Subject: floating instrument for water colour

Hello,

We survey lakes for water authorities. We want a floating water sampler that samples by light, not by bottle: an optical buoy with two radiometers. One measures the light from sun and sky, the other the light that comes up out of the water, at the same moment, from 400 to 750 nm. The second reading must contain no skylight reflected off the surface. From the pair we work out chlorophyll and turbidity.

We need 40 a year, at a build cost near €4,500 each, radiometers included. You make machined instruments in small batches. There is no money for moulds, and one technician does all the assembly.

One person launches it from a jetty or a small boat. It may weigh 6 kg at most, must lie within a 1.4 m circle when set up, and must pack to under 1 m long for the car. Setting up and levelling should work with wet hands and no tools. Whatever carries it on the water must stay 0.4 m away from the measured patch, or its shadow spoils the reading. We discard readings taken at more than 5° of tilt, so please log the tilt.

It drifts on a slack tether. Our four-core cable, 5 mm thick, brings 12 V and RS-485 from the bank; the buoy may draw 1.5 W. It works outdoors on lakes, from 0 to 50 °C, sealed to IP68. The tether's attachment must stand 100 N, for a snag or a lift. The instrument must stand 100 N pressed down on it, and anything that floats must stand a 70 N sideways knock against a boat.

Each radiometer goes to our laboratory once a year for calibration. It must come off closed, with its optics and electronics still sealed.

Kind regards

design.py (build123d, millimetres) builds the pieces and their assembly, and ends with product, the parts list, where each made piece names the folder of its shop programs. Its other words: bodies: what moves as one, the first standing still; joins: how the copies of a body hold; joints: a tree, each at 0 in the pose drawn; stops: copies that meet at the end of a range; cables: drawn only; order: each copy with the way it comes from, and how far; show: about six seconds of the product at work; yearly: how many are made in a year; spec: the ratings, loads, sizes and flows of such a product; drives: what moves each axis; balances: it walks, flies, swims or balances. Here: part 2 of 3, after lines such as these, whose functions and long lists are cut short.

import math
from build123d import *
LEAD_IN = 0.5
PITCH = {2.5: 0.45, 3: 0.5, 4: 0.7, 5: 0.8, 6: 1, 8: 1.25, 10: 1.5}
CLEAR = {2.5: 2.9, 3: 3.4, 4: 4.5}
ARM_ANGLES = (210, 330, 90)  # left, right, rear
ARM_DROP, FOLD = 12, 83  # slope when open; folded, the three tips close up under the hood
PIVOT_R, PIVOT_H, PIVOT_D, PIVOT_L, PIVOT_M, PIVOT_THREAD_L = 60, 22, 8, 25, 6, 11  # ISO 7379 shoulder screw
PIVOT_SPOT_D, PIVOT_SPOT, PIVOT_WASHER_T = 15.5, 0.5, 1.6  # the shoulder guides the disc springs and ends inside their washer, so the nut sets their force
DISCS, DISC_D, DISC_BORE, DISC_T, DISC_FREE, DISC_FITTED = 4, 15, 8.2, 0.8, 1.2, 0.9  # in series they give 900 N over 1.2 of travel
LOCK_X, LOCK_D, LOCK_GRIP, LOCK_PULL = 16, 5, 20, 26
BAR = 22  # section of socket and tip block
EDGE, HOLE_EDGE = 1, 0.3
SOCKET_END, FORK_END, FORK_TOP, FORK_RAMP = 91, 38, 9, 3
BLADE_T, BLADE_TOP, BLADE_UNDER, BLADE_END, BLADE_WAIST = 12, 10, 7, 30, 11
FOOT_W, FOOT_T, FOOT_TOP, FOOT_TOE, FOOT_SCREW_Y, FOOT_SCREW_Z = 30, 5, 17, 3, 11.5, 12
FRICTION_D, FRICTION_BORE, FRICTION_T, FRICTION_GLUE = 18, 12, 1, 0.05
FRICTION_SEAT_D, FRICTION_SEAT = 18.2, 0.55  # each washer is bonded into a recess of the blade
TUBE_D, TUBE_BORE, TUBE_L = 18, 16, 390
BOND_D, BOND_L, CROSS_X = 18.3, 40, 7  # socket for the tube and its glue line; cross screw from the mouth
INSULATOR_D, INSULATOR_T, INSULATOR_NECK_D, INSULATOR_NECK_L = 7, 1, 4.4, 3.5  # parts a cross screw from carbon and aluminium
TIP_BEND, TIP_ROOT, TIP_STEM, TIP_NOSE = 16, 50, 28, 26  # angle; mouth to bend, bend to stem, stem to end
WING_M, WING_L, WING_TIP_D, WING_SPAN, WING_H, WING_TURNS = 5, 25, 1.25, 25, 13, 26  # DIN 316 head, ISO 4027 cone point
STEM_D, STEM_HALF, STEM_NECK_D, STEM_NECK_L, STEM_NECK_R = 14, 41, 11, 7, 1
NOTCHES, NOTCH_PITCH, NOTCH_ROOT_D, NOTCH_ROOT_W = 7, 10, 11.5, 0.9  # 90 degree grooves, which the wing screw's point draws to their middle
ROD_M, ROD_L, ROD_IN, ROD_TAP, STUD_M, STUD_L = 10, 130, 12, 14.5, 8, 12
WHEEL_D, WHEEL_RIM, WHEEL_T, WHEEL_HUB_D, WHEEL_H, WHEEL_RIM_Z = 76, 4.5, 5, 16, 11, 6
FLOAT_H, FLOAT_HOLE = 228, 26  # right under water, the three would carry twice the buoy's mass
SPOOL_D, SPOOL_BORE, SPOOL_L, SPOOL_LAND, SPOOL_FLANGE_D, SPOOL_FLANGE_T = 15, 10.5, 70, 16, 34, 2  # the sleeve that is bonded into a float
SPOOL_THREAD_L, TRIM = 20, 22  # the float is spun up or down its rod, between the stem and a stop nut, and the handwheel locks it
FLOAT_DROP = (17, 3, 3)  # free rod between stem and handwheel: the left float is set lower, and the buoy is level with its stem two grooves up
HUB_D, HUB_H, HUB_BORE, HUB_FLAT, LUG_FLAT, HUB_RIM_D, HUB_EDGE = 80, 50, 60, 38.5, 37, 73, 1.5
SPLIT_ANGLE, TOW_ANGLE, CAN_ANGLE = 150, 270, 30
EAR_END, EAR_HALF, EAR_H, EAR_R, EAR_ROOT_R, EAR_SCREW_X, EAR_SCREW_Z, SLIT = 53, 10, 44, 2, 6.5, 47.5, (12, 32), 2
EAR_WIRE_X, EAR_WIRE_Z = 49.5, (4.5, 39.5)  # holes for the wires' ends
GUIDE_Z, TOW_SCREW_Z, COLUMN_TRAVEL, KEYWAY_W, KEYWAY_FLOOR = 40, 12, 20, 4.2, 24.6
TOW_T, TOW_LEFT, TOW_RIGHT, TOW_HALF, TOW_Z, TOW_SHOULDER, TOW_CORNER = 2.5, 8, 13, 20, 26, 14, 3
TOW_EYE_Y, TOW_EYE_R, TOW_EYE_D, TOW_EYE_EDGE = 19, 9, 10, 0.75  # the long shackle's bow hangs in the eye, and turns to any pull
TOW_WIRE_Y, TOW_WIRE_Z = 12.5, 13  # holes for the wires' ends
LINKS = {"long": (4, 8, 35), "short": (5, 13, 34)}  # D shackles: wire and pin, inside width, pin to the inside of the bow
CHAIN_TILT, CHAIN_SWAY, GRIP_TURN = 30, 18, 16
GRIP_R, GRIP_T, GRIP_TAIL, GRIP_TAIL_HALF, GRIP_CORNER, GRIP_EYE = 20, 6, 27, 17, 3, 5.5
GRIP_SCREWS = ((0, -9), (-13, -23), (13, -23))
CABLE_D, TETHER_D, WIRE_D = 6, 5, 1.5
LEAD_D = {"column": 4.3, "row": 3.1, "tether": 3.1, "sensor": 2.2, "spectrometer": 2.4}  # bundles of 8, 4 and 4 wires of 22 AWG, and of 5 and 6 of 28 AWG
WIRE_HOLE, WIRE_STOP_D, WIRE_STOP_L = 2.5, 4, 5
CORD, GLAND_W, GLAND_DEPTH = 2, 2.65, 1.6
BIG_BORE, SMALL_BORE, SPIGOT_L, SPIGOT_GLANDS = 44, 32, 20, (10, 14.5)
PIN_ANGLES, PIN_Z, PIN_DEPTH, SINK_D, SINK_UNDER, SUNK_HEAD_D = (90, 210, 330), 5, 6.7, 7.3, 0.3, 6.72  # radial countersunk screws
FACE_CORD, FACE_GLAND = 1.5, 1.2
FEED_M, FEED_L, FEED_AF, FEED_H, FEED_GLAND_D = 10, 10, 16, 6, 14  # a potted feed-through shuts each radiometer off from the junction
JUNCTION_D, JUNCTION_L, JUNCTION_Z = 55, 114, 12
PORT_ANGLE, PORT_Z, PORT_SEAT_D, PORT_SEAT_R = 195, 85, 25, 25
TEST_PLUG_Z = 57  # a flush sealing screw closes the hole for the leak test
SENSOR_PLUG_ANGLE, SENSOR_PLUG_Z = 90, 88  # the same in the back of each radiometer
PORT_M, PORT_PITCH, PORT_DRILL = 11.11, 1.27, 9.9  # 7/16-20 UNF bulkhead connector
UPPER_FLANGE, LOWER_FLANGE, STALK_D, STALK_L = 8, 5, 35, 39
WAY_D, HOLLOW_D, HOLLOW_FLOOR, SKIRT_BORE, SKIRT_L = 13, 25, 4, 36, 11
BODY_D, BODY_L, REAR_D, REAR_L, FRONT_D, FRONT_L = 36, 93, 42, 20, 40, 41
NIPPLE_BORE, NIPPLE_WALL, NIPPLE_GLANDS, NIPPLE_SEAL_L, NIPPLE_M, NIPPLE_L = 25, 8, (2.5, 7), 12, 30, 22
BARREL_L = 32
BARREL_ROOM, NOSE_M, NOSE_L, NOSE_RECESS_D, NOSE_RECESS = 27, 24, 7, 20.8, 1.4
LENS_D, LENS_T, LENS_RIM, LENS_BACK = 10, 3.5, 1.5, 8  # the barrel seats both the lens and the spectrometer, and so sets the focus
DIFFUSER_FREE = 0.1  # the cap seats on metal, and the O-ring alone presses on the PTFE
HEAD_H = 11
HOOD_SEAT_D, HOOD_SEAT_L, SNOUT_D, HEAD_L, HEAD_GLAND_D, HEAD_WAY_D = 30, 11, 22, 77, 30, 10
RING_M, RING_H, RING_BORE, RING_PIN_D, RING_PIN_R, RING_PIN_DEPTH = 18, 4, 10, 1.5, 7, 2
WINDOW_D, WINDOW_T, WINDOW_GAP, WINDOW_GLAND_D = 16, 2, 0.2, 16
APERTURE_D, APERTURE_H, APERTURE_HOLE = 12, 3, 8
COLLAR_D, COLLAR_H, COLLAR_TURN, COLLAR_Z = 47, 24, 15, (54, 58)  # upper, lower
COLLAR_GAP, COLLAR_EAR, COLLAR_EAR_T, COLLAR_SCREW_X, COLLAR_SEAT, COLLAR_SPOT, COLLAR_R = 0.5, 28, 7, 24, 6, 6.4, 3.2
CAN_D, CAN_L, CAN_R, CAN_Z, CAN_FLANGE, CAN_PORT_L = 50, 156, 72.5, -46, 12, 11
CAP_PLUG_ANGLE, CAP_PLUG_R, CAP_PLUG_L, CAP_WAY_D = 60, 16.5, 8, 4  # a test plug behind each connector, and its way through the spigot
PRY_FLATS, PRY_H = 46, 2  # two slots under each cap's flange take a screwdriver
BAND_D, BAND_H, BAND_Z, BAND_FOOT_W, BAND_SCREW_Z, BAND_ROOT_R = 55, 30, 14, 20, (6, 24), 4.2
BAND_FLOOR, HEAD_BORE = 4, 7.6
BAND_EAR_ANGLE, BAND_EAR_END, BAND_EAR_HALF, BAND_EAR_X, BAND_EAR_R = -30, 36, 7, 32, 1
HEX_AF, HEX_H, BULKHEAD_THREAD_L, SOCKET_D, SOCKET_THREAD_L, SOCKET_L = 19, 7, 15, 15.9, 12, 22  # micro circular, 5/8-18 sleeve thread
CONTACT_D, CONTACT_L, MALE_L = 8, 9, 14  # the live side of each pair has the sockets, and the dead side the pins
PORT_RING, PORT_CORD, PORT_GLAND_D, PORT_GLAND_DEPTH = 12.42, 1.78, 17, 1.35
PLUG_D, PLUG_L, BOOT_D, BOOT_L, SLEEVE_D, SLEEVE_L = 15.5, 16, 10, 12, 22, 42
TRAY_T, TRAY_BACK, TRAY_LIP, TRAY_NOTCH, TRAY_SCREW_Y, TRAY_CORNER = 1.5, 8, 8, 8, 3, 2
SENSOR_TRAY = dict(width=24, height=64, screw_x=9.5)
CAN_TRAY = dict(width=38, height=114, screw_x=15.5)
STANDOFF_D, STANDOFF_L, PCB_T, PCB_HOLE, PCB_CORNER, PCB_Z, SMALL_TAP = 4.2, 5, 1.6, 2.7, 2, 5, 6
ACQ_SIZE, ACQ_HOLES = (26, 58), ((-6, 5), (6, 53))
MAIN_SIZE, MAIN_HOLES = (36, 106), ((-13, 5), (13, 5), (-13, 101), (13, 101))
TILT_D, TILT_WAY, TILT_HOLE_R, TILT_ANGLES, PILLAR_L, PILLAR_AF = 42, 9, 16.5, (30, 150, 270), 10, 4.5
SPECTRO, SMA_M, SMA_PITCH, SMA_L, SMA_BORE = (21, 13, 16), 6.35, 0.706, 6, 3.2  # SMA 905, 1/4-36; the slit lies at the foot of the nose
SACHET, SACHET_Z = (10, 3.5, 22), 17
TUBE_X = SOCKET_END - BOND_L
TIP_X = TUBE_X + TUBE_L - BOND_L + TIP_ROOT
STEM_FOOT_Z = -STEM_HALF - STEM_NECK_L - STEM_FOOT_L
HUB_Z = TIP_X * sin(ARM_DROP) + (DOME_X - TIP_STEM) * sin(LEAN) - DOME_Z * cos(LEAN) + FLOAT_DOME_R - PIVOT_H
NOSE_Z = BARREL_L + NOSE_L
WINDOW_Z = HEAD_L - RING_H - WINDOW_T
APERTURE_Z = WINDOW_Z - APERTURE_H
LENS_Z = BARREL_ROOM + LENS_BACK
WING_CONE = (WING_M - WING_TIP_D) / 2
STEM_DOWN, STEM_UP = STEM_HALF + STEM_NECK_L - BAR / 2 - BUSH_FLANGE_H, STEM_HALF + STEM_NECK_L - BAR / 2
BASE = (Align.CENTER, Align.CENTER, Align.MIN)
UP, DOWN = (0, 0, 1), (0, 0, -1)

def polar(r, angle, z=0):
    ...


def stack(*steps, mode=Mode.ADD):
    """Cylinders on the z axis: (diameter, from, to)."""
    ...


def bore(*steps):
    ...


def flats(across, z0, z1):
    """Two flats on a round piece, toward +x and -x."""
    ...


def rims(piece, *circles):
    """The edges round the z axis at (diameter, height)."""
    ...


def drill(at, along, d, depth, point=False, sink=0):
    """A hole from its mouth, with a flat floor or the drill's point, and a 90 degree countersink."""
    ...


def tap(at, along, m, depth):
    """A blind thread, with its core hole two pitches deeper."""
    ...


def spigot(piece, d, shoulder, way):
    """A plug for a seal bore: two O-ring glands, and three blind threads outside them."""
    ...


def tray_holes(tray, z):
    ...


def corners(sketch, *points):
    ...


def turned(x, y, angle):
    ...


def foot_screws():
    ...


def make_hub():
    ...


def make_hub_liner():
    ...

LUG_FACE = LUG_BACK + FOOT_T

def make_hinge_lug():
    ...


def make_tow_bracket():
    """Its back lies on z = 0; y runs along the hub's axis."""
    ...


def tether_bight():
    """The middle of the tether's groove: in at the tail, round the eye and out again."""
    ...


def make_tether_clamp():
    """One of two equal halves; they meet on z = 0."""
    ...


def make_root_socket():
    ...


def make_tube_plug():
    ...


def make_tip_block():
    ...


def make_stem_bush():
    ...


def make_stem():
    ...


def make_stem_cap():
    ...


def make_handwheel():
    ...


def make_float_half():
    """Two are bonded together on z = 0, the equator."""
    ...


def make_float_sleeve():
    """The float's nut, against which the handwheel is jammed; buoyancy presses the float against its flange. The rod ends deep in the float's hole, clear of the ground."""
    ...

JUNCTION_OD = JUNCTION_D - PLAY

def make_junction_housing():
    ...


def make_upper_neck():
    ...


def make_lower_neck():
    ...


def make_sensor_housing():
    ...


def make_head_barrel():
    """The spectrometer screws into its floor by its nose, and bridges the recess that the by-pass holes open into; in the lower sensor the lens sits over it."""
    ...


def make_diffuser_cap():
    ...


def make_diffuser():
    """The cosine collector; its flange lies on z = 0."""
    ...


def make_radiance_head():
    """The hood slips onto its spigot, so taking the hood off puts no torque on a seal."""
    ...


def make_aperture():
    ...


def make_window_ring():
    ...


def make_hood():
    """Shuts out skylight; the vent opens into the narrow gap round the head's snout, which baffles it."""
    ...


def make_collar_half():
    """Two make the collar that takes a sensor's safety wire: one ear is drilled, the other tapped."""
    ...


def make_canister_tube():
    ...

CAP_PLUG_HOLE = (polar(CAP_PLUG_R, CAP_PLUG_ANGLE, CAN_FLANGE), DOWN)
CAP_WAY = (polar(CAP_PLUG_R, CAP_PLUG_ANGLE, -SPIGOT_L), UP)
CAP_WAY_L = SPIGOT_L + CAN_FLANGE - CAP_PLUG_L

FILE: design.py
def make_canister_cap():
    with BuildPart() as cap:
        stack((CAN_D, 0, CAN_FLANGE))
        chamfer(rims(cap, (CAN_D, CAN_FLANGE)), EDGE)
        chamfer(rims(cap, (CAN_D, 0)), LEAD_IN)
        flats(PRY_FLATS, 0, PRY_H)
        spigot(cap, BIG_BORE, 0, -1)
        bore((HOLLOW_D, -SPIGOT_L, CAN_FLANGE - CAN_PORT_L), (PORT_M, -SPIGOT_L, CAN_FLANGE))
        for at in tray_holes(CAN_TRAY, -SPIGOT_L):
            tap(at, UP, 2.5, SMALL_TAP)
        drill(*CAP_WAY, CAP_WAY_D, CAP_WAY_L, point=True)
        drill(*CAP_PLUG_HOLE, 3, CAP_PLUG_L, sink=SINK_D)
    return cap.part


BAND_BACK = HUB_FLAT - CAN_R


def band_plan():
    with BuildSketch() as plan:
        Circle(BAND_D / 2)
        Rectangle(-BAND_BACK, BAND_FOOT_W, align=(Align.MAX, Align.CENTER))
        with Locations(Rot(0, 0, BAND_EAR_ANGLE)):
            Rectangle(BAND_EAR_END, 2 * BAND_EAR_HALF, align=(Align.MIN, Align.CENTER))
        fillet([v for v in plan.vertices() if v.X < 0 and abs(math.hypot(v.X, v.Y) - BAND_D / 2) < 1e-3], BAND_ROOT_R)
        fillet(corners(plan, *[turned(BAND_EAR_END, side * BAND_EAR_HALF, BAND_EAR_ANGLE) for side in (-1, 1)]), BAND_EAR_R)
        root = math.sqrt((BAND_D / 2) ** 2 - BAND_EAR_HALF ** 2)
        fillet(corners(plan, *[turned(root, side * BAND_EAR_HALF, BAND_EAR_ANGLE) for side in (-1, 1)]), BAND_ROOT_R)
    return plan.sketch


BAND_SCREW = Rot(0, 0, BAND_EAR_ANGLE) * Pos(BAND_EAR_X, 1 - BAND_EAR_HALF, BAND_H / 2) * Rot(90, 0, 0)  # under the clamp screw's head


def make_canister_bracket():
    seat = Plane(BAND_SCREW)
    with BuildPart() as bracket:
        extrude(band_plan(), BAND_H, dir=UP)
        chamfer(bracket.edges().group_by(Axis.Z)[-1], LEAD_IN)
        bore((CAN_D, 0, BAND_H))
        chamfer(rims(bracket, (CAN_D, BAND_H)), LEAD_IN)
        with Locations(Rot(0, 0, BAND_EAR_ANGLE)):
            Box(BAND_EAR_END + 1, SLIT, BAND_H, align=(Align.MIN, Align.CENTER, Align.MIN), mode=Mode.SUBTRACT)
        for z in BAND_SCREW_Z:  # the counterbore runs on through the far wall, for the key
            drill((BAND_BACK, 0, z), (1, 0, 0), CLEAR[4], BAND_FLOOR + 1)
            drill((BAND_BACK + BAND_FLOOR + 1, 0, z), (1, 0, 0), HEAD_BORE, BAND_D + FOOT_W)
        drill(seat.origin + seat.z_dir, seat.z_dir, HEAD_BORE, BAND_EAR_HALF)
        drill(seat.origin, -seat.z_dir, CLEAR[4], BAND_EAR_HALF - 1)
        drill(seat.origin, -seat.z_dir, 4, 3 * BAND_EAR_HALF)
    return bracket.part


# ================================================================ trays and boards
def board_posts(holes):
    """Where a board's holes lie on its tray's web: x, z."""
    return [(-x, PCB_Z + y) for x, y in holes]


def tray_foot(tray):
    with BuildSketch() as foot:
        with Locations((0, TRAY_LIP)):
            Rectangle(tray["width"], TRAY_LIP + TRAY_BACK - 2 * TRAY_T, align=(Align.CENTER, Align.MAX))
            SlotOverall(2 * TRAY_LIP, TRAY_NOTCH, rotation=90, mode=Mode.SUBTRACT)
        fillet(foot.vertices().group_by(Axis.Y)[-1], TRAY_CORNER)
        with Locations(*tray_holes(tray, 0)):
            Circle(CLEAR[2.5] / 2, mode=Mode.SUBTRACT)
    return foot.sketch


def tray_web(tray, posts):
    with BuildSketch() as web:
        with Locations((0, 2 * TRAY_T)):
            Rectangle(tray["width"], tray["height"] - 2 * TRAY_T, align=(Align.CENTER, Align.MIN))
        fillet(web.vertices().group_by(Axis.Y)[-1], TRAY_CORNER)
        with Locations(*posts):
            Circle(STANDOFF_D / 2, mode=Mode.SUBTRACT)
    return web.sketch


def bent_tray(tray, web):
    with BuildPart() as piece:
        extrude(tray_foot(tray), TRAY_T, dir=UP)
        revolve(piece.faces().sort_by(Axis.Y)[0], Axis((0, 2 * TRAY_T - TRAY_BACK, 2 * TRAY_T), (-1, 0, 0)), 90)
        extrude(Plane.XZ.offset(TRAY_BACK) * web, TRAY_T, dir=(0, 1, 0))
    return piece.part


def sensor_web():
    return tray_web(SENSOR_TRAY, board_posts(ACQ_HOLES))


def canister_web():
    return tray_web(CAN_TRAY, board_posts(MAIN_HOLES))


def make_sensor_tray():
    return bent_tray(SENSOR_TRAY, sensor_web())


def make_canister_tray():
    return bent_tray(CAN_TRAY, canister_web())


def oblong_board(size, holes):
    with BuildPart() as board:
        with BuildSketch():
            RectangleRounded(*size, PCB_CORNER, align=(Align.CENTER, Align.MIN))
            with Locations(*holes):
                Circle(PCB_HOLE / 2, mode=Mode.SUBTRACT)
        extrude(amount=PCB_T)
    return board.part


def make_acquisition_board():
    return oblong_board(ACQ_SIZE, ACQ_HOLES)


def make_controller_board():
    return oblong_board(MAIN_SIZE, MAIN_HOLES)


def make_tilt_board():
    with BuildPart() as board:
        stack((TILT_D, 0, PCB_T))
        bore((TILT_WAY, 0, PCB_T))
        for a in TILT_ANGLES:
            drill(polar(TILT_HOLE_R, a), UP, PCB_HOLE, PCB_T)
    return board.part


# ================================================================ bought parts
def hexagon(across, z0, z1, mode=Mode.ADD):
    with BuildSketch(Plane.XY.offset(z0)) as outline:
        RegularPolygon(across / 2, 6, major_radius=False)
    extrude(outline.sketch, z1 - z0, mode=mode)


def make_cap_screw(m, length):
    head, key = {2.5: (4.5, 2), 3: (5.5, 2.5), 4: (7, 3)}[m]
    with BuildPart() as screw:
        stack((m, -length, 0), (head, 0, m))
        chamfer(rims(screw, (m, -length), (head, m)), 0.11 * m)
        hexagon(key, 0.45 * m, m, Mode.SUBTRACT)
    return screw.part


def make_button_screw(m, length):
    head, high, key = {3: (5.7, 1.65, 2), 4: (7.6, 2.2, 2.5)}[m]
    with BuildPart() as screw:
        with BuildSketch(Plane.XZ):
            with BuildLine():
                Polyline((0.2 * head, high), (0, high), (0, -length), (0.38 * m, -length), (m / 2, 0.12 * m - length), (m / 2, 0), (head / 2, 0), (head / 2, 0.15 * high))
                RadiusArc((head / 2, 0.15 * high), (0.2 * head, high), -0.6 * head)
            make_face()
        revolve(axis=Axis.Z)
        hexagon(key, 0.4 * high, high, Mode.SUBTRACT)
    return screw.part


def make_sunk_screw(length):
    """ISO 10642 M3."""
    with BuildPart() as screw:
        stack((3, -length, 0))
        chamfer(rims(screw, (3, -length)), 0.3)
        Cone(1.5, SUNK_HEAD_D / 2, SUNK_HEAD_D / 2 - 1.5, align=(Align.CENTER, Align.CENTER, Align.MAX))
        hexagon(2, -1.3, 0, Mode.SUBTRACT)
    return screw.part


def make_lock_nut(m):
    across, body, high = {3: (5.5, 2.4, 4), 6: (10, 5.2, 7), 10: (16, 8.4, 11.4)}[m]
    with BuildPart() as nut:
        hexagon(across, 0, body)
        stack((0.94 * across, body, high))
        chamfer(rims(nut, (0.94 * across, high)), 0.06 * across)
        bore((m, 0, high))
    return nut.part


def make_ring(outside, inside, high):
    """Washers, spacers, clinch standoffs and the wires' stop sleeves."""
    with BuildPart() as ring:
        stack((outside, 0, high))
        bore((inside, 0, high))
    return ring.part


def make_o_ring(inside, cord):
    with BuildPart() as ring:
        Torus((inside + cord) / 2, cord / 2)
    return ring.part


def make_rod():
    with BuildPart() as rod:
        stack((ROD_M, -ROD_L, 0))
        chamfer(rims(rod, (ROD_M, -ROD_L)), 0.6)
    return rod.part


def make_arm_tube():
    with BuildPart() as tube:
        stack((TUBE_D, 0, TUBE_L))
        bore((TUBE_BORE, 0, TUBE_L))
        for z in (BOND_L - CROSS_X, TUBE_L - BOND_L + CROSS_X):
            drill((0, TUBE_D / 2, z), (0, -1, 0), CLEAR[4], TUBE_D)
    return tube.part


def make_insulator():
    """A shoulder washer; its flange lies on z = 0."""
    with BuildPart() as washer:
        stack((INSULATOR_D, 0, INSULATOR_T), (INSULATOR_NECK_D, -INSULATOR_NECK_L, 0))
        bore((3.1, -INSULATOR_NECK_L, INSULATOR_T))
    return washer.part


def make_pivot_screw():
    with BuildPart() as screw:
        stack((13, 0, 5.5), (PIVOT_D - 0.04, -PIVOT_L, 0), (PIVOT_M, -PIVOT_L - PIVOT_THREAD_L, 0))
        chamfer(rims(screw, (13, 5.5), (PIVOT_M, -PIVOT_L - PIVOT_THREAD_L)), LEAD_IN)
        hexagon(4, 2.2, 5.5, Mode.SUBTRACT)
    return screw.part


def make_disc_spring():
    """As fitted: its rim lies on z = 0."""
    with BuildPart() as disc:
        with BuildSketch(Plane.XZ):
            Polygon((DISC_D / 2, 0), (DISC_D / 2, DISC_T), (DISC_BORE / 2, DISC_FITTED), (DISC_BORE / 2, DISC_FITTED - DISC_T), align=None)
        revolve(axis=Axis.Z)
    return disc.part


def make_lock_pin():
    shank, end = LOCK_D - 0.06, -LOCK_GRIP - 5
    with BuildPart() as pin:
        stack((shank, end, 0), (8, 0, 5), (11, 5, 8.5), (5, 8.5, 11))
        fillet(rims(pin, (11, 5), (11, 8.5), (5, 11)), 1.2)
        chamfer(rims(pin, (shank, end)), 0.8)
    return pin.part


def make_wing_screw():
    with BuildPart() as screw:
        stack((WING_M, -WING_L, 0))
        chamfer(rims(screw, (WING_M, -WING_L)), WING_CONE)
        Cone(5.5, 4.5, WING_H / 2, align=BASE)
        with BuildSketch(Plane.YZ) as wings:
            Polygon((-5, 1), (5, 1), (WING_SPAN / 2 + 1, WING_H - 4), (WING_SPAN / 2 - 3, WING_H + 2), (0, WING_H - 5),
                    (3 - WING_SPAN / 2, WING_H + 2), (-WING_SPAN / 2 - 1, WING_H - 4), align=None)
            fillet([v for v in wings.vertices() if v.Y > WING_H / 2], 3)
        extrude(amount=1.5, both=True)
    return screw.part


def make_shackle(wire, width, length):
    """A D shackle's bow: its pin lies on the x axis, and the bow hangs toward -z."""
    leg, centre = (width + wire) / 2, width / 2 - length
    with BuildPart() as bow:
        with BuildLine(Plane.XZ) as path:
            Line((-leg, 0), (-leg, centre))
            ThreePointArc((-leg, centre), (0, centre - leg), (leg, centre))
            Line((leg, centre), (leg, 0))
        with BuildSketch():
            with Locations((-leg, 0)):
                Circle(wire / 2 - 0.05)
        sweep(path=path.line)
        with Locations((-leg, 0, 0), (leg, 0, 0)):
            Cylinder(wire, wire, rotation=(0, 90, 0))
        drill((leg, 0, 0), (1, 0, 0), wire + 0.2, wire)
        drill((0, 0, 0), (1, 0, 0), wire + 0.2, leg)
        drill((0, 0, 0), (-1, 0, 0), wire, width + wire)
    return bow.part


def make_shackle_pin(wire, width, length):
    with BuildPart() as pin:
        stack((wire, -width - 2 * wire, 0), (1.5 * wire, 0, 0.3 * wire))
        with Locations((0, 0, wire)):
            Cylinder(0.85 * wire, wire / 2, rotation=(90, 0, 0))
            Cylinder(0.25 * wire, wire, rotation=(90, 0, 0), mode=Mode.SUBTRACT)
    return pin.part


def make_bulkhead(pins):
    face = HEX_H + (MALE_L if pins else SOCKET_L)
    with BuildPart() as socket:
        hexagon(HEX_AF, 0, HEX_H)
        bore((PORT_GLAND_D, 0, PORT_GLAND_DEPTH))
        stack((PORT_M, -BULKHEAD_THREAD_L, 0), (PORT_RING - 0.2, 0, HEX_H), (SOCKET_D, HEX_H, HEX_H + SOCKET_THREAD_L), (PLUG_D, HEX_H, face))
        bore((5, -BULKHEAD_THREAD_L, 0))
        if pins:
            stack((CONTACT_D, face, face + CONTACT_L))
        else:
            bore((CONTACT_D, face - CONTACT_L - 1, face))
    return socket.part


def make_cable_plug(pins):
    face = 0 if pins else MALE_L - SOCKET_L
    with BuildPart() as plug:
        stack((PLUG_D, face, PLUG_L))
        if pins:
            stack((CONTACT_D, -CONTACT_L, face))
        else:
            bore((CONTACT_D, face, face + CONTACT_L + 1))
        with Locations((0, 0, PLUG_L)):
            Cone(BOOT_D / 2, CABLE_D / 2 + 0.5, BOOT_L, align=BASE)
    return plug.part


def make_locking_sleeve():
    with BuildPart() as sleeve:
        stack((SLEEVE_D, 0, SLEEVE_L))
        bore((SOCKET_D, 0, SOCKET_THREAD_L), (SOCKET_D + 0.6, SOCKET_THREAD_L, SOCKET_L + PLUG_L - 1), (BOOT_D + 1, 0, SLEEVE_L))
        fillet(rims(sleeve, (SLEEVE_D, 0), (SLEEVE_D, SLEEVE_L)), 2)
    return sleeve.part


def make_spectrometer():
    with BuildPart() as module:
        Box(*SPECTRO, align=BASE)
        fillet(module.edges().filter_by(Axis.Z), 1.5)
        stack((SMA_M, SPECTRO[2], SPECTRO[2] + SMA_L))
        bore((SMA_BORE, SPECTRO[2], SPECTRO[2] + SMA_L))
    return module.part


def make_feed_through():
    """Five wires potted in a hollow bolt, with an O-ring under its head."""
    with BuildPart() as bolt:
        hexagon(FEED_AF, 0, FEED_H)
        bore((FEED_GLAND_D, 0, FACE_GLAND))
        stack((FEED_M, -FEED_L, FEED_H))
        chamfer(rims(bolt, (FEED_M, -FEED_L)), 0.6)
    return bolt.part


def make_pillar():
    with BuildPart() as pillar:
        hexagon(PILLAR_AF, 0, PILLAR_L)
        stack((2.5, -5, 0))
        bore((2.5, PILLAR_L - 6, PILLAR_L))
    return pillar.part


def make_lens():
    with BuildPart() as lens:
        with BuildSketch(Plane.XZ):
            with BuildLine():
                Polyline((0, LENS_T), (0, 0), (LENS_D / 2, 0), (LENS_D / 2, LENS_RIM))
                TangentArc((0, LENS_T), (LENS_D / 2, LENS_RIM), tangent=(1, 0))
            make_face()
        revolve(axis=Axis.Z)
    return lens.part


def make_window():
    with BuildPart() as window:
        stack((WINDOW_D, 0, WINDOW_T))
    return window.part


def make_desiccant():
    with BuildPart() as sachet:
        Box(*SACHET, align=(Align.CENTER, Align.MAX, Align.MIN))
        fillet(sachet.edges().filter_by(Axis.Z), 1)
    return sachet.part


# ================================================================ places
FLIP = Rot(0, 180, 0)
TO_X, TO_Y, TO_MINUS_Y = Rot(0, 90, 0), Rot(-90, 0, 0), Rot(90, 0, 0)  # turn a piece's z axis that way
HUB = Pos(0, 0, HUB_Z)
SPLIT = HUB * Rot(0, 0, SPLIT_ANGLE)
LUGS = [HUB * Rot(0, 0, a) * Pos(PIVOT_R, 0, PIVOT_H) for a in ARM_ANGLES]
ARMS = [lug * Rot(0, ARM_DROP, 0) for lug in LUGS]
FACING = [arm * Rot(turn, 0, 0) for arm, turn in zip(ARMS, (0, 180, 0))]  # +y is the side of the screws' heads
TIPS = [arm * Pos(TIP_X, 0, 0) * Rot(0, -TIP_BEND, 0) * Pos(TIP_STEM, 0, 0) for arm in ARMS]
WHEELS = [tip * Pos(0, 0, STEM_FOOT_Z - drop - WHEEL_H) for tip, drop in zip(TIPS, FLOAT_DROP)]
FLOATS = [wheel * Pos(0, 0, -SPOOL_FLANGE_T - FLOAT_H / 2) for wheel in WHEELS]
KEELS = [tip * Pos(0, 0, STEM_FOOT_Z - TRIM - WHEEL_H - SPOOL_L) * FLIP for tip in TIPS]
CROSSES = [side * Pos(x, 0, 0) for side in FACING for x in (SOCKET_END - CROSS_X, TIP_X - TIP_ROOT + CROSS_X)]
PLUGS = [arm * at for arm in ARMS for at in (Pos(TUBE_X, 0, 0) * TO_X, Pos(TUBE_X + TUBE_L, 0, 0) * Rot(0, -90, 0))]
CROSS_ENDS = [cross * side * Pos(0, 0, BAR / 2) for cross in CROSSES for side in (TO_Y, TO_MINUS_Y)]  # under each head and its nut
PIVOT_HEADS, PIVOT_NUTS = ([side * end * Pos(0, 0, BAR / 2 - PIVOT_SPOT) for side in FACING] for end in (TO_Y, TO_MINUS_Y))
DISC_SPRINGS = [seat * Pos(0, 0, (k + k % 2) * DISC_FITTED) * Rot(180 * (k % 2), 0, 0) for seat in PIVOT_NUTS for k in range(DISCS)]
SPRING_WASHERS = [seat * Pos(0, 0, DISCS * DISC_FITTED) for seat in PIVOT_NUTS]
LOCKS = [side * Pos(LOCK_X, -LOCK_GRIP / 2, 0) * TO_MINUS_Y for side in FACING]
WINGS = [tip * Pos((NOTCH_ROOT_D + WING_TIP_D - NOTCH_ROOT_W) / 2 + WING_L, 0, 0) * TO_X for tip in TIPS]
JUNCTION = HUB * Pos(0, 0, JUNCTION_Z)
NECKS = [JUNCTION * Pos(0, 0, JUNCTION_L), JUNCTION * FLIP]
SENSORS = [NECKS[0] * Pos(0, 0, UPPER_FLANGE + STALK_L), NECKS[1] * Pos(0, 0, LOWER_FLANGE)]
FEEDS = [sensor * Pos(0, 0, -HOLLOW_FLOOR) * FLIP for sensor in SENSORS]
BARRELS = [sensor * Pos(0, 0, BODY_L) for sensor in SENSORS]
HEAD = BARRELS[1] * Pos(0, 0, BARREL_L)
HOOD = HEAD * Pos(0, 0, HEAD_H)
COLLARS = [sensor * Pos(0, 0, z) * Rot(0, 0, way * COLLAR_TURN + turn) for sensor, z, way in zip(SENSORS, COLLAR_Z, (1, -1)) for turn in (180, 0)]
TILT = JUNCTION * Pos(0, 0, SPIGOT_L + PILLAR_L)
BAND = HUB * Rot(0, 0, CAN_ANGLE) * Pos(CAN_R, 0, BAND_Z)
CAN = HUB * Rot(0, 0, CAN_ANGLE) * Pos(CAN_R, 0, CAN_Z)
CAN_CAPS = [CAN * Pos(0, 0, CAN_L), CAN * FLIP]
TRAYS = [*[sensor * Pos(0, 0, SPIGOT_L) for sensor in SENSORS], CAN_CAPS[0] * Pos(0, 0, -SPIGOT_L) * FLIP]  # the canister's hangs from its top cap
BOARDS = [tray * Location(Plane((0, STANDOFF_L - TRAY_BACK, PCB_Z), x_dir=(-1, 0, 0), z_dir=(0, 1, 0))) for tray in TRAYS]
BOARDS[2] *= Pos(0, MAIN_SIZE[1]) * Rot(0, 0, 180)
POSTS = [board * Pos(x, y) for board, holes in zip(BOARDS, (ACQ_HOLES, ACQ_HOLES, MAIN_HOLES)) for x, y in holes]
TRAY_SCREWS = [at * Pos(hole) for at, tray in zip(TRAYS, (SENSOR_TRAY, SENSOR_TRAY, CAN_TRAY)) for hole in tray_holes(tray, TRAY_T)]
PORTS = [JUNCTION * Rot(0, 0, PORT_ANGLE) * Pos(PORT_SEAT_R, 0, PORT_Z) * TO_X, *[cap * Pos(0, 0, CAN_FLANGE) for cap in CAN_CAPS]]
TOW = HUB * Pos(0, -HUB_FLAT, TOW_Z) * TO_MINUS_Y
EYE = HUB * Pos(TOW_RIGHT - TOW_T / 2, -HUB_FLAT - TOW_EYE_Y, TOW_Z) * Rot(-CHAIN_TILT, 0, 0)  # the tow gear hangs along its -z
(LONG_WIRE, LONG_WIDTH, LONG_L), (SHORT_WIRE, _, SHORT_L) = LINKS.values()
CROWN = EYE * Pos(0, 0, (LONG_WIRE - TOW_EYE_D) / 2)  # the middle of the long shackle's wire, where it lies in the eye
SHACKLES = [CROWN * Pos(0, 0, -LONG_WIRE / 2 - LONG_L) * Rot(180, 0, 0),
            CROWN * Pos(0, 0, SHORT_WIRE / 2 - LONG_L) * Rot(0, -CHAIN_SWAY, 0) * Pos(0, 0, -SHORT_WIRE / 2 - SHORT_L) * Rot(0, 0, -90) * Rot(180, 0, 0)]
SHACKLE_PINS = [at * Pos(width / 2 + wire, 0, 0) * TO_X for at, (wire, width, _) in zip(SHACKLES, LINKS.values())]
GRIP = SHACKLES[1] * Location(Plane((0, 0, 0), x_dir=(0, -1, 0), z_dir=(1, 0, 0))) * Rot(0, 0, GRIP_TURN)


def radial_screws(at, d, z):
    return [at * Rot(0, 0, a) * Pos(d / 2 - SINK_UNDER, 0, z) * TO_X for a in PIN_ANGLES]


def glands(at, way, starts=SPIGOT_GLANDS):
    return [at * Pos(0, 0, way * (z + GLAND_W / 2)) for z in starts]


def on_hub(angle, z, r):
    return HUB * Rot(0, 0, angle) * Pos(r, 0, z) * TO_X


NECK_SCREWS = [*radial_screws(NECKS[0], JUNCTION_OD, -PIN_Z), *radial_screws(NECKS[1], JUNCTION_OD, -PIN_Z),
               *radial_screws(SENSORS[0], REAR_D, PIN_Z), *radial_screws(SENSORS[1], REAR_D, PIN_Z)]
CAN_SCREWS = [at for cap in CAN_CAPS for at in radial_screws(cap, CAN_D, -PIN_Z)]
HOOD_SCREWS = radial_screws(HOOD, BODY_D, PIN_Z)
TEST_PLUGS = [at * Pos(0, 0, (SUNK_HEAD_D - SINK_D) / 2) for at in (
    JUNCTION * Rot(0, 0, TOW_ANGLE) * Pos(JUNCTION_OD / 2, 0, TEST_PLUG_Z) * TO_X,
    *[sensor * Rot(0, 0, SENSOR_PLUG_ANGLE) * Pos(FRONT_D / 2, 0, SENSOR_PLUG_Z) * TO_X for sensor in SENSORS], *[cap * Pos(CAP_PLUG_HOLE[0]) for cap in CAN_CAPS])]
FOOT_SCREWS = [*[lug * Pos(LUG_FACE, y, z) * TO_X for lug in LUGS for y, z in foot_screws()], *[on_hub(CAN_ANGLE, BAND_Z + z, HUB_FLAT + BAND_FLOOR) for z in BAND_SCREW_Z]]

COLLAR_SCREWS = [at * Pos(COLLAR_SCREW_X, COLLAR_SEAT, COLLAR_H / 2) * TO_Y for at in COLLARS]
WIRE_STOPS = [COLLARS[0] * Pos(0, COLLAR_D / 2, COLLAR_H), COLLARS[3] * Pos(0, COLLAR_D / 2, 0) * FLIP,
              SPLIT * Pos(EAR_WIRE_X, EAR_HALF, EAR_WIRE_Z[0]) * TO_Y, SPLIT * Pos(EAR_WIRE_X, -EAR_HALF, EAR_WIRE_Z[1]) * TO_MINUS_Y,
              TOW * Pos(TOW_RIGHT - TOW_T, TOW_WIRE_Z, TOW_WIRE_Y) * Rot(0, -90, 0), TOW * Pos(TOW_RIGHT, -TOW_WIRE_Z, TOW_WIRE_Y) * TO_X]

if __name__ == "__main__":
    lug, socket, tube, plug, block, bush = make_hinge_lug(), make_root_socket(), make_arm_tube(), make_tube_plug(), make_tip_block(), make_stem_bush()
    stem, stem_cap, wheel, buoyancy, rod = make_stem(), make_stem_cap(), make_handwheel(), make_float_half(), make_rod()
    housing, barrel, collar, can_cap, grip = make_sensor_housing(), make_head_barrel(), make_collar_half(), make_canister_cap(), make_tether_clamp()
    tray, acquisition, spectrometer, sachet, pillar = make_sensor_tray(), make_acquisition_board(), make_spectrometer(), make_desiccant(), make_pillar()
    inlet, outlet, sleeve, pivot, lock_pin, wing = make_bulkhead(pins=True), make_cable_plug(pins=False), make_locking_sleeve(), make_pivot_screw(), make_lock_pin(), make_wing_screw()
    m25x6, m3x12, m4x12, m4x20 = (make_cap_screw(*size) for size in ((2.5, 6), (3, 12), (4, 12), (4, 20)))
    m3x18, m3x30, sunk8, sunk10 = make_button_screw(3, 18), make_button_screw(3, 30), make_sunk_screw(8), make_sunk_screw(10)
    nut, insulator, feed = {m: make_lock_nut(m) for m in (3, PIVOT_M, ROD_M)}, make_insulator(), make_feed_through()
    friction, washer, thrust = make_ring(FRICTION_D, FRICTION_BORE, FRICTION_T), make_ring(12, 6.4, PIVOT_WASHER_T), make_ring(16, 8.4, PIVOT_WASHER_T)
    disc, spool, standoff, test_plug = make_disc_spring(), make_float_sleeve(), make_ring(STANDOFF_D, 2.5, STANDOFF_L), make_sunk_screw(6)
    big_ring, small_ring = (make_o_ring(d - GLAND_DEPTH - CORD, CORD) for d in (BIG_BORE, SMALL_BORE))  # stretched onto their glands
    port_ring, feed_ring, wire_stop = make_o_ring(PORT_RING, PORT_CORD), make_o_ring(FEED_M, FACE_CORD), make_ring(WIRE_STOP_D, WIRE_D, WIRE_STOP_L)
    assembly = Compound(children=[
        SPLIT * make_hub(),  # Hub-1
        SPLIT * make_hub_liner(),  # Hub liner-1
        *[SPLIT * Pos(EAR_SCREW_X, EAR_HALF, z) * TO_Y * m4x20 for z in EAR_SCREW_Z],  # Hub clamp screw
        *[at * lug for at in LUGS],  # Hinge lug
        *[at * m4x12 for at in FOOT_SCREWS],  # Foot screw
        TOW * make_tow_bracket(),  # Tow bracket-1
        on_hub(TOW_ANGLE, GUIDE_Z, HUB_FLAT + TOW_T) * make_button_screw(4, 16),  # Guide screw-1
        on_hub(TOW_ANGLE, TOW_SCREW_Z, HUB_FLAT + TOW_T) * make_button_screw(4, 10),  # Tow screw-1
        SHACKLES[0] * make_shackle(*LINKS["long"]),  # Long shackle-1
        SHACKLE_PINS[0] * make_shackle_pin(*LINKS["long"]),  # Long shackle pin-1
        SHACKLES[1] * make_shackle(*LINKS["short"]),  # Short shackle-1
        SHACKLE_PINS[1] * make_shackle_pin(*LINKS["short"]),  # Short shackle pin-1
        *[GRIP * side * grip for side in (Pos(), FLIP)],  # Tether clamp
        *[GRIP * Pos(x, y, GRIP_T) * m3x18 for x, y in GRIP_SCREWS],  # Tether clamp screw
        *[GRIP * Pos(x, y, -GRIP_T) * FLIP * nut[3] for x, y in GRIP_SCREWS],  # Tether clamp nut
        *[at * socket for at in ARMS],  # Root socket
        *[at * side * Pos(0, 0, BLADE_T / 2 - FRICTION_SEAT + FRICTION_GLUE) * friction for at in LUGS for side in (TO_Y, TO_MINUS_Y)],  # Friction washer
        *[at * pivot for at in PIVOT_HEADS],  # Pivot screw
        *[at * disc for at in DISC_SPRINGS],  # Disc spring
        *[at * thrust for at in SPRING_WASHERS],  # Thrust washer
        *[at * Pos(0, 0, PIVOT_WASHER_T) * washer for at in SPRING_WASHERS],  # Pivot washer
        *[at * Pos(0, 0, 2 * PIVOT_WASHER_T) * nut[PIVOT_M] for at in SPRING_WASHERS],  # Pivot nut
        *[at * lock_pin for at in LOCKS],  # Lock pin
        *[at * Pos(TUBE_X, 0, 0) * TO_X * tube for at in ARMS],  # Arm tube
        *[at * plug for at in PLUGS],  # Tube plug
        *[at * insulator for at in CROSS_ENDS],  # Insulating bush
        *[at * Pos(0, 0, INSULATOR_T) * m3x30 for at in CROSS_ENDS[::2]],  # Cross screw
        *[at * Pos(0, 0, INSULATOR_T) * nut[3] for at in CROSS_ENDS[1::2]],  # Cross nut
        *[at * block for at in TIPS],  # Tip block
        *[at * bush for at in TIPS],  # Stem bush
        *[at * wing for at in WINGS],  # Wing screw
        *[at * stem for at in TIPS],  # Stem
        *[at * Pos(0, 0, STEM_HALF) * stem_cap for at in TIPS],  # Stem cap
        *[at * Pos(0, 0, STEM_FOOT_Z + ROD_IN) * rod for at in TIPS],  # Float rod
        *[at * Rot(0, 0, 10) * wheel for at in WHEELS],  # Handwheel
        *[at * side * buoyancy for at in FLOATS for side in (Pos(), FLIP)],  # Float half
        *[at * spool for at in WHEELS],  # Float sleeve
        *[at * nut[ROD_M] for at in KEELS],  # Float nut
        JUNCTION * make_junction_housing(),  # Junction housing-1
        *[at * test_plug for at in TEST_PLUGS],  # Test plug
        NECKS[0] * make_upper_neck(),  # Upper neck-1
        NECKS[1] * make_lower_neck(),  # Lower neck-1
        *[at * feed for at in FEEDS],  # Feed-through
        *[at * Pos(0, 0, FACE_GLAND / 2) * feed_ring for at in FEEDS],  # Feed-through O-ring
        *[at * sunk10 for at in NECK_SCREWS],  # Neck screw
        *[at * big_ring for end in (*NECKS, *CAN_CAPS) for at in glands(end, -1)],  # Large O-ring
        *[at * small_ring for sensor, end in zip(SENSORS, BARRELS) for at in (*glands(sensor, 1), *glands(end, 1, NIPPLE_GLANDS))],  # Small O-ring
        *[TILT * Pos(polar(TILT_HOLE_R, a, -PILLAR_L)) * pillar for a in TILT_ANGLES],  # Pillar
        TILT * make_tilt_board(),  # Tilt board-1
        *[at * housing for at in SENSORS],  # Sensor housing
        *[at * barrel for at in BARRELS],  # Head barrel
        *[at * tray for at in TRAYS[:2]],  # Sensor tray
        *[at * acquisition for at in BOARDS[:2]],  # Acquisition board
        *[at * Pos(0, 0, BARREL_ROOM - SPECTRO[2]) * spectrometer for at in BARRELS],  # Spectrometer
        BARRELS[0] * Pos(0, 0, NOSE_Z + (DIFFUSER_FREE - NOSE_RECESS) / 2) * make_o_ring(16, CORD),  # Diffuser O-ring-1
        BARRELS[0] * Pos(0, 0, NOSE_Z + DIFFUSER_FREE) * make_diffuser(),  # Diffuser-1
        BARRELS[0] * Pos(0, 0, BARREL_L) * make_diffuser_cap(),  # Diffuser cap-1
        HEAD * Pos(0, 0, GLAND_DEPTH / 2) * make_o_ring(25, CORD),  # Head O-ring-1
        HEAD * make_radiance_head(),  # Radiance head-1
        BARRELS[1] * Pos(0, 0, LENS_Z) * make_lens(),  # Lens-1
        HEAD * Pos(0, 0, APERTURE_Z) * make_aperture(),  # Aperture-1
        HEAD * Pos(0, 0, WINDOW_Z - FACE_GLAND / 2) * make_o_ring(APERTURE_D, FACE_CORD),  # Window O-ring-1
        HEAD * Pos(0, 0, WINDOW_Z) * make_window(),  # Window-1
        HEAD * Pos(0, 0, HEAD_L - RING_H) * make_window_ring(),  # Window ring-1
        HOOD * make_hood(),  # Hood-1
        *[at * sunk8 for at in HOOD_SCREWS],  # Hood screw
        *[at * collar for at in COLLARS],  # Collar half
        *[at * m3x12 for at in COLLAR_SCREWS],  # Collar screw
        BAND * make_canister_bracket(),  # Canister bracket-1
        BAND * BAND_SCREW * m4x12,  # Canister clamp screw-1
        CAN * make_canister_tube(),  # Canister tube-1
        *[at * can_cap for at in CAN_CAPS],  # Canister cap
        *[at * sunk8 for at in CAN_SCREWS],  # Canister screw
        TRAYS[2] * make_canister_tray(),  # Canister tray-1
        BOARDS[2] * make_controller_board(),  # Controller board-1
        *[at * Pos(0, 0, -STANDOFF_L) * standoff for at in POSTS],  # Standoff
        *[at * Pos(0, 0, PCB_T) * m25x6 for at in (*POSTS, *[TILT * Pos(polar(TILT_HOLE_R, a)) for a in TILT_ANGLES])],  # Board screw
        *[at * m25x6 for at in TRAY_SCREWS],  # Tray screw
        *[at * Pos(0, -TRAY_BACK, SACHET_Z) * sachet for at in TRAYS],  # Desiccant
        PORTS[0] * inlet,  # Column bulkhead-1
        PORTS[1] * make_bulkhead(pins=False),  # Bulkhead connector-1
        PORTS[2] * inlet,  # Tether bulkhead-1
        *[at * Pos(0, 0, PORT_GLAND_DEPTH / 2) * port_ring for at in PORTS],  # Connector O-ring
        PORTS[0] * Pos(0, 0, HEX_H + SOCKET_L) * outlet,  # Column plug-1
        PORTS[1] * Pos(0, 0, HEX_H + SOCKET_L) * make_cable_plug(pins=True),  # Cable plug-1
        PORTS[2] * Pos(0, 0, HEX_H + SOCKET_L) * outlet,  # Tether plug-1
        *[at * Pos(0, 0, HEX_H + 1) * sleeve for at in PORTS],  # Locking sleeve
        *[at * wire_stop for at in WIRE_STOPS],  # Wire stop
    ])


# ================================================================ product
def at(place, x=0, y=0, z=0):
    return [round(v, 3) for v in (place * Pos(x, y, z)).position]


def way(place, x=0, y=0, z=0):
    return [round(v, 5) for v in ((place * Pos(x, y, z)).position - place.position).normalized()]


def copies(name, first, count=1):
    return [f"{name}-{first + k}" for k in range(count)]


def put(names, place=None, direction=UP, travel=30):
    names = [names] if isinstance(names, str) else names
    return {"put": names, "from": way(place, *direction), "travel": travel} if place is not None else {"put": names}


def one_by_one(name, first, places, travel=20):
    """Screws, nuts and washers, each along its own axis."""
    return [put(f"{name}-{first + k}", place, UP, travel) for k, place in enumerate(places)]


def thread(male, d, pitch, z0, z1):
    return {"male": male, "d": d, "pitch": pitch, "from": [0, 0, z0], "to": [0, 0, z1]}


def made(folder, material, finish, *threads):
    return {"folder": folder, "material": material, "finish": finish, **({"threads": list(threads)} if threads else {})}


def bought(name, material="stainless steel 316", finish="stainless steel", **more):
    return {"bought": name, "material": material, "finish": finish, **more}


def o_ring(size):
    return bought(f"ORING {size}", "rubber NBR", "black rubber")


def tray_steps(k, first_post, posts):
    """A tray with its standoffs, then its board."""
    name, board = (f"Sensor tray-{k + 1}", f"Acquisition board-{k + 1}") if k < 2 else ("Canister tray-1", "Controller board-1")
    return [{"group": f"tray {k + 1}", "steps": [put(name), put(copies("Standoff", first_post, posts), TRAYS[k], (0, -1, 0), 10), put(f"Desiccant-{k + 1}", TRAYS[k], (0, -1, 0), 10)]},
            put(f"@tray {k + 1}", TRAYS[k]), put(copies("Tray screw", 2 * k + 1, 2), TRAYS[k]),
            put(board, BOARDS[k]), put(copies("Board screw", first_post, posts), BOARDS[k])]


def sensor_steps(k, optics):
    """A radiometer: the optics are screwed to its housing first, and the housing then slides over the board without turning."""
    n, place = k + 1, SENSORS[k]
    return [{"group": f"barrel {n}", "steps": [put(f"Head barrel-{n}"), put(f"Spectrometer-{n}", place, DOWN, 40), *optics]},
            {"group": f"housing {n}", "steps": [put(f"Sensor housing-{n}"), put(copies("Small O-ring", 4 * k + 3, 2), place), put(f"@barrel {n}", place)]},
            {"group": f"feed-through {n}", "steps": [put(f"Feed-through-{n}"), put(f"Feed-through O-ring-{n}", place)]},
            put(("Upper neck-1", "Lower neck-1")[k]), put(f"@feed-through {n}", place, DOWN, 80),
            put(copies("Large O-ring", 2 * k + 1, 2), place, DOWN), put(copies("Small O-ring", 4 * k + 1, 2), place), *tray_steps(k, 2 * k + 1, 2),
            put(f"@housing {n}", place, UP, 100), *one_by_one("Neck screw", 3 * k + 7, NECK_SCREWS[3 * k + 6:3 * k + 9]), put(f"Test plug-{n + 1}", TEST_PLUGS[n])]


BULKHEADS, CABLE_PLUGS = ["Column bulkhead-1", "Bulkhead connector-1", "Tether bulkhead-1"], ["Column plug-1", "Cable plug-1", "Tether plug-1"]


def port_steps(k):
    return [{"group": f"connector {k + 1}", "steps": [put(BULKHEADS[k]), put(f"Connector O-ring-{k + 1}", PORTS[k], DOWN)]}, put(f"@connector {k + 1}", PORTS[k])]


def cap_steps(k):
    return [put(f"Canister cap-{k + 1}"), put(copies("Large O-ring", 2 * k + 5, 2), CAN_CAPS[k], DOWN), *port_steps(k + 1)]


def arm_steps(k):
    n, arm, side, tip = k + 1, ARMS[k], FACING[k], TIPS[k]
    return [{"group": f"arm {n}", "steps": [
                put(f"Arm tube-{n}"), put(f"Tube plug-{2 * k + 1}", arm, (-1, 0, 0), 50), put(f"Tube plug-{2 * k + 2}", arm, (1, 0, 0), 50),
                put(f"Root socket-{n}", arm, (-1, 0, 0), 50), put(f"Tip block-{n}", arm, (1, 0, 0), 50), put(f"Stem bush-{n}", tip),
                *one_by_one("Insulating bush", 4 * k + 1, CROSS_ENDS[4 * k:4 * k + 4], 10),
                put(copies("Cross screw", 2 * k + 1, 2), side, (0, 1, 0), 40), put(copies("Cross nut", 2 * k + 1, 2), side, (0, -1, 0))]},
            put(f"@arm {n}", arm, (1, 0, 0), 50), put(f"Pivot screw-{n}", PIVOT_HEADS[k], UP, PIVOT_L + PIVOT_THREAD_L + 2),
            *[put(name, PIVOT_NUTS[k], UP, 16) for name in copies("Disc spring", DISCS * k + 1, DISCS)],
            *[put(f"{name}-{n}", PIVOT_NUTS[k], UP, 12) for name in ("Thrust washer", "Pivot washer", "Pivot nut")], put(f"Lock pin-{n}", LOCKS[k], UP, LOCK_PULL)]


def lug_steps(k):
    return [{"group": f"lug {k + 1}", "steps": [put(f"Hinge lug-{k + 1}"), *[put(f"Friction washer-{2 * k + n}", LUGS[k], (0, y, 0), 12) for n, y in ((1, 1), (2, -1))]]},
            put(f"@lug {k + 1}", LUGS[k], (1, 0, 0))]


def float_steps(k):
    n, tip = k + 1, TIPS[k]
    return [{"group": f"float body {n}", "steps": [put(f"Float half-{2 * n}"), put(f"Float half-{2 * n - 1}", tip), put(f"Float sleeve-{n}", tip, UP, SPOOL_L + 5)]},
            {"group": f"rod {n}", "steps": [put(f"Float rod-{n}"), put(f"Float nut-{n}", tip, DOWN)]},
            {"group": f"float {n}", "steps": [put(f"@rod {n}"), put(f"@float body {n}", tip, UP, FLOAT_H + TRIM), put(f"Handwheel-{n}", tip, UP, 45), put(f"Stem-{n}", tip)]},
            put(f"@float {n}", tip, DOWN, 60), put(f"Stem cap-{n}", tip), put(f"Wing screw-{n}", WINGS[k])]


# Every lead is plugged in the open, before its housing is closed; each of the four housings is then tested under vacuum, and its test plug set.
ORDER = [
    put("Hub-1"), *[step for k in range(3) for step in lug_steps(k)], put("Canister bracket-1", BAND, (1, 0, 0)),
    *one_by_one("Foot screw", 1, FOOT_SCREWS, 80), put("Hub liner-1", HUB, UP, 60),
    {"group": "upper sensor", "steps": sensor_steps(0, [put(name, SENSORS[0]) for name in ("Diffuser O-ring-1", "Diffuser-1", "Diffuser cap-1")])},
    {"group": "radiance head", "steps": [put("Radiance head-1"), put("Head O-ring-1", HEAD, DOWN),
                                         *[put(name, HEAD) for name in ("Aperture-1", "Window O-ring-1", "Window-1", "Window ring-1")]]},
    {"group": "lower sensor", "steps": [*sensor_steps(1, [put("Lens-1", HEAD), put("@radiance head", HEAD)]),
                                        put(copies("Pillar", 1, 3), TILT), put("Tilt board-1", TILT), put(copies("Board screw", 9, 3), TILT)]},
    {"group": "column", "steps": [put("Junction housing-1"), *port_steps(0), put("@upper sensor", NECKS[0]), put("@lower sensor", NECKS[1], UP, 50),
                                  *one_by_one("Neck screw", 1, NECK_SCREWS[:6]), put("Test plug-1", TEST_PLUGS[0])]},
    put("@column", HUB, UP, 250), put("Tow bracket-1", TOW), put(["Guide screw-1", "Tow screw-1"], TOW), put(copies("Hub clamp screw", 1, 2), SPLIT, (0, 1, 0)),
    {"put": ["Long shackle-1"], "turn": {"at": at(CROWN, z=-(LONG_WIDTH + LONG_WIRE) / 2), "axis": way(EYE, y=1), "angle": -90},
     "path": [[(TOW_EYE_D - LONG_WIRE) / 2 * v for v in way(EYE, z=1)], [-(LONG_L + 2 * LONG_WIRE), 0, 0]]},
    put("Hood-1", HEAD, UP, 70), *one_by_one("Hood screw", 1, HOOD_SCREWS),
    *[put(f"Collar half-{k + 1}", half, (0, 1, 0), 20) for k, half in enumerate(COLLARS)], *one_by_one("Collar screw", 1, COLLAR_SCREWS),
    {"group": "top cap", "steps": [*cap_steps(0), *tray_steps(2, 5, 4)]},
    {"group": "canister", "steps": [*cap_steps(1), put("Canister tube-1", CAN), put("@top cap", CAN, UP, 150), *one_by_one("Canister screw", 1, CAN_SCREWS),
                                    *one_by_one("Test plug", 4, TEST_PLUGS[3:])]},
    put("@canister", CAN, UP, 140), put("Canister clamp screw-1", BAND * BAND_SCREW),
    *[step for k in range(3) for step in arm_steps(k)], *[step for k in range(3) for step in float_steps(k)],
    *[put(name, port, UP, 45) for k, port in enumerate(PORTS) for name in (CABLE_PLUGS[k], f"Locking sleeve-{k + 1}")],
    {"group": "tether clamp", "steps": [put("Tether clamp-2"), put("Tether clamp-1", GRIP), put(copies("Tether clamp screw", 1, 3), GRIP), put(copies("Tether clamp nut", 1, 3), GRIP, DOWN)]},
    {"group": "tow gear", "steps": [put("Short shackle-1"), put("@tether clamp", SHACKLES[1], UP, 40), put("Short shackle pin-1", SHACKLE_PINS[1])]},
    put("@tow gear", EYE, DOWN, 30), put("Long shackle pin-1", SHACKLE_PINS[0], UP, 17), *one_by_one("Wire stop", 1, WIRE_STOPS, 6),
]

BODIES = {"hub": ["Hub-1"], "column": [
    "Junction housing-1", "Upper neck-1", "Lower neck-1", *copies("Neck screw", 1, 12), *copies("Large O-ring", 1, 4), *copies("Small O-ring", 1, 8),
    *copies("Pillar", 1, 3), "Tilt board-1", *copies("Board screw", 1, 4), *copies("Board screw", 9, 3), *copies("Hood screw", 1, 3), *copies("Test plug", 1, 3),
    *[copy for name in ("Wire stop", "Sensor housing", "Head barrel", "Sensor tray", "Acquisition board", "Spectrometer", "Desiccant",
                        "Feed-through", "Feed-through O-ring") for copy in copies(name, 1, 2)],
    *[copy for name in ("Standoff", "Tray screw", "Collar half", "Collar screw") for copy in copies(name, 1, 4)],
    *[f"{name}-1" for name in ("Diffuser O-ring", "Diffuser", "Diffuser cap", "Head O-ring", "Radiance head", "Lens", "Aperture", "Window O-ring", "Window",
                               "Window ring", "Hood", "Column bulkhead", "Connector O-ring", "Column plug", "Locking sleeve")]],
    "long shackle": ["Long shackle-1", "Long shackle pin-1"],
    "tow gear": ["Short shackle-1", "Short shackle pin-1", *copies("Tether clamp", 1, 2), *copies("Tether clamp screw", 1, 3), *copies("Tether clamp nut", 1, 3)]}
JOINTS = [{"name": "column slide", "type": "slide", "on": "hub", "moves": "column", "at": at(HUB, z=HUB_H / 2), "axis": UP,
           "range": [-COLUMN_TRAVEL, COLUMN_TRAVEL], "holds_by": ["Hub liner-1", "Junction housing-1"]},  # the hub's two clamp screws are slackened first
          {"name": "tow swing", "type": "ball", "on": "hub", "moves": "long shackle", "at": at(CROWN), "axis": way(EYE, z=1), "slack": True, "holds_by": "load"},
          {"name": "tow link", "type": "hinge", "on": "long shackle", "moves": "tow gear", "at": at(SHACKLES[0]), "axis": [1, 0, 0], "slack": True, "holds_by": "load"}]
STOPS = [{"joint": "column slide", "at": end, "between": ["Junction housing-1", "Guide screw-1"]} for end in (-COLUMN_TRAVEL, COLUMN_TRAVEL)]
JOINS = [["Hub-1", "Hub liner-1", "clamp"], ["Canister bracket-1", "Canister tube-1", "clamp"], ["Lens-1", "Head barrel-2", "glue"],
         ["Tether clamp-1", "Short shackle pin-1", "linked"],
         # The sensors' screwed ends are tightened metal to metal by their flats, and set in thread lock.
         # A spectrometer's nose takes one drop of it, on one side, so that the room behind the lens breathes along the thread.
         ["Diffuser cap-1", "Head barrel-1", "glue"], ["Radiance head-1", "Head barrel-2", "glue"],
         *[[f"{name}-{n}", f"Head barrel-{n}", "glue"] for name in ("Sensor housing", "Spectrometer") for n in (1, 2)],
         *[[f"Friction washer-{k + 1}", f"Hinge lug-{k // 2 + 1}", "glue"] for k in range(6)],
         *[[f"Collar half-{k + 1}", f"Sensor housing-{k // 2 + 1}", "clamp"] for k in range(4)],
         *[[f"Standoff-{k + 1}", f"Sensor tray-{k // 2 + 1}" if k < 4 else "Canister tray-1", "press"] for k in range(8)],
         *[[f"Desiccant-{k + 1}", name, "glue"] for k, name in enumerate(("Sensor tray-1", "Sensor tray-2", "Canister tray-1"))]]
SIDES = ("left", "right", "rear")
WING_FREE = 540  # a turn and a half lift the cone point out of its groove
for k, side in enumerate(SIDES):
    n = k + 1
    BODIES[f"{side} arm"] = [*[f"{name}-{n}" for name in ("Root socket", "Pivot screw", "Thrust washer", "Pivot washer", "Pivot nut", "Arm tube", "Tip block", "Stem bush")],
                             *copies("Disc spring", DISCS * k + 1, DISCS),
                             *copies("Insulating bush", 4 * k + 1, 4), *[copy for name in ("Tube plug", "Cross screw", "Cross nut") for copy in copies(name, 2 * k + 1, 2)]]
    BODIES[f"{side} lock pin"], BODIES[f"{side} wing screw"] = [f"Lock pin-{n}"], [f"Wing screw-{n}"]
    BODIES[f"{side} stem"] = [f"{name}-{n}" for name in ("Stem", "Stem cap", "Float rod", "Float nut")]
    BODIES[f"{side} handwheel"], BODIES[f"{side} float"] = [f"Handwheel-{n}"], [f"Float sleeve-{n}", *copies("Float half", 2 * k + 1, 2)]
    # Fine trim, by hand and afloat: the wheel is slackened, the float spun (1.5 a turn, or 0.1 degree of list), and the wheel jammed on it again.
    lowest, highest = (360 * mm / PITCH[ROD_M] for mm in (FLOAT_DROP[k] - TRIM, FLOAT_DROP[k]))
    on_rod = {"type": "screw", "on": f"{side} stem", "at": at(WHEELS[k]), "axis": way(TIPS[k], z=1), "pitch": PITCH[ROD_M], "range": [lowest, highest],
              "holds_by": [f"Handwheel-{n}", f"Float sleeve-{n}"], "lifted": True}
    # One arm folds right down with its float on. For packing all three, the floats come off: cap unscrewed, wing screw slackened.
    # The lock pin holds an arm open or folded; between the two, the friction washers hold its 2.4 N m with about 3.4, under 750 N from the disc springs.
    JOINTS += [
        {"name": f"{side} fold", "type": "hinge", "on": "hub", "moves": f"{side} arm", "at": at(ARMS[k]), "axis": way(ARMS[k], y=1), "range": [0, FOLD],
         "after": {f"{side} lock": LOCK_PULL}, "holds_by": [f"Lock pin-{n}", f"Hinge lug-{n}"], "lifted": True},
        {"name": f"{side} lock", "type": "slide", "on": f"{side} arm", "moves": f"{side} lock pin", "at": at(LOCKS[k]), "axis": way(LOCKS[k], z=1),
         "range": [0, LOCK_PULL], "comes_out": True},
        {"name": f"{side} wing", "type": "screw", "on": f"{side} arm", "moves": f"{side} wing screw", "at": at(WINGS[k]), "axis": way(WINGS[k], z=1),
         "pitch": PITCH[WING_M], "range": [0, 360 * WING_TURNS], "comes_out": True},
        {"name": f"{side} height", "type": "slide", "on": f"{side} arm", "moves": f"{side} stem", "at": at(TIPS[k]), "axis": way(TIPS[k], z=1),
         "range": [-STEM_DOWN, STEM_UP], "after": {f"{side} wing": WING_FREE}, "holds_by": [f"Wing screw-{n}", f"Stem-{n}"], "lifted": True},
        {"name": f"{side} wheel", "moves": f"{side} handwheel", **on_rod, "after": {f"{side} trim": lowest}},
        {"name": f"{side} trim", "moves": f"{side} float", **on_rod, "after": {f"{side} wheel": highest}}]
    STOPS += [*[{"joint": f"{side} fold", "at": end, "between": [f"Root socket-{n}", f"Hinge lug-{n}"]} for end in (0, FOLD)],
              {"joint": f"{side} lock", "at": 0, "between": [f"Lock pin-{n}", f"Root socket-{n}"]},
              {"joint": f"{side} wing", "at": 0, "between": [f"Wing screw-{n}", f"Stem-{n}"]},
              {"joint": f"{side} height", "at": -STEM_DOWN, "between": [f"Stem cap-{n}", f"Stem bush-{n}"]},
              {"joint": f"{side} height", "at": STEM_UP, "between": [f"Stem-{n}", f"Stem bush-{n}"]},
              {"joint": f"{side} wheel", "at": highest, "between": [f"Handwheel-{n}", f"Stem-{n}"]},
              {"joint": f"{side} trim", "at": lowest, "between": [f"Float sleeve-{n}", f"Float nut-{n}"]}]
    JOINS += [[f"Arm tube-{n}", f"Root socket-{n}", "glue"], [f"Arm tube-{n}", f"Tip block-{n}", "glue"],
              [f"Stem bush-{n}", f"Tip block-{n}", "press"], [f"Float sleeve-{n}", f"Float half-{2 * n - 1}", "glue"], [*copies("Float half", 2 * k + 1, 2), "glue"],
              [f"Float rod-{n}", f"Stem-{n}", "glue"]]  # the rod is screwed in with thread lock, which also keeps water out of the thread


def via(body, place, point, direction=None):
    return [body, at(place, *point), *([way(place, *direction)] if direction else [])]


def cable(d, finish, *through):
    return {"d": d, "finish": finish, "through": list(through)}


def lead(kind, body, place, *bends):
    """A bundle of wires inside a housing, bent round each corner on three diameters."""
    path = FilletPolyline(*[tuple(p) for p in bends], radius=3 * LEAD_D[kind])
    steps = math.ceil(path.length / (3 * LEAD_D[kind]))
    return cable(LEAD_D[kind], "grey plastic", *[via(body, place, path @ (k / steps), path % (k / steps)) for k in range(steps + 1)])


def coil(r, start, top, fall, quarters):
    """The corners round a coil of spare lead."""
    return [polar(r * math.sqrt(2), start - 90 * k, top - fall * k) for k in range(quarters + 1)]


def wire_from(body, stop, length):
    """From a stop sleeve through its hole."""
    return [via(body, stop, (0, 0, z), DOWN) for z in (WIRE_STOP_L, -length)]


def wire_to(body, stop, length):
    """Through a hole to its stop sleeve."""
    return [via(body, stop, (0, 0, z), UP) for z in (-length, WIRE_STOP_L)]


def all_three(joint, value):
    return {f"{side} {joint}": value for side in SIDES}


BOOT_END = HEX_H + SOCKET_L + PLUG_L + BOOT_L
BIGHT = tether_bight()
DIP = -236  # where the tether comes down to the water, from the hub's underside
BOARD_TOP = STANDOFF_L - TRAY_BACK + PCB_T  # on a tray
TILT_TOP = SPIGOT_L + PILLAR_L + PCB_T  # in the junction housing
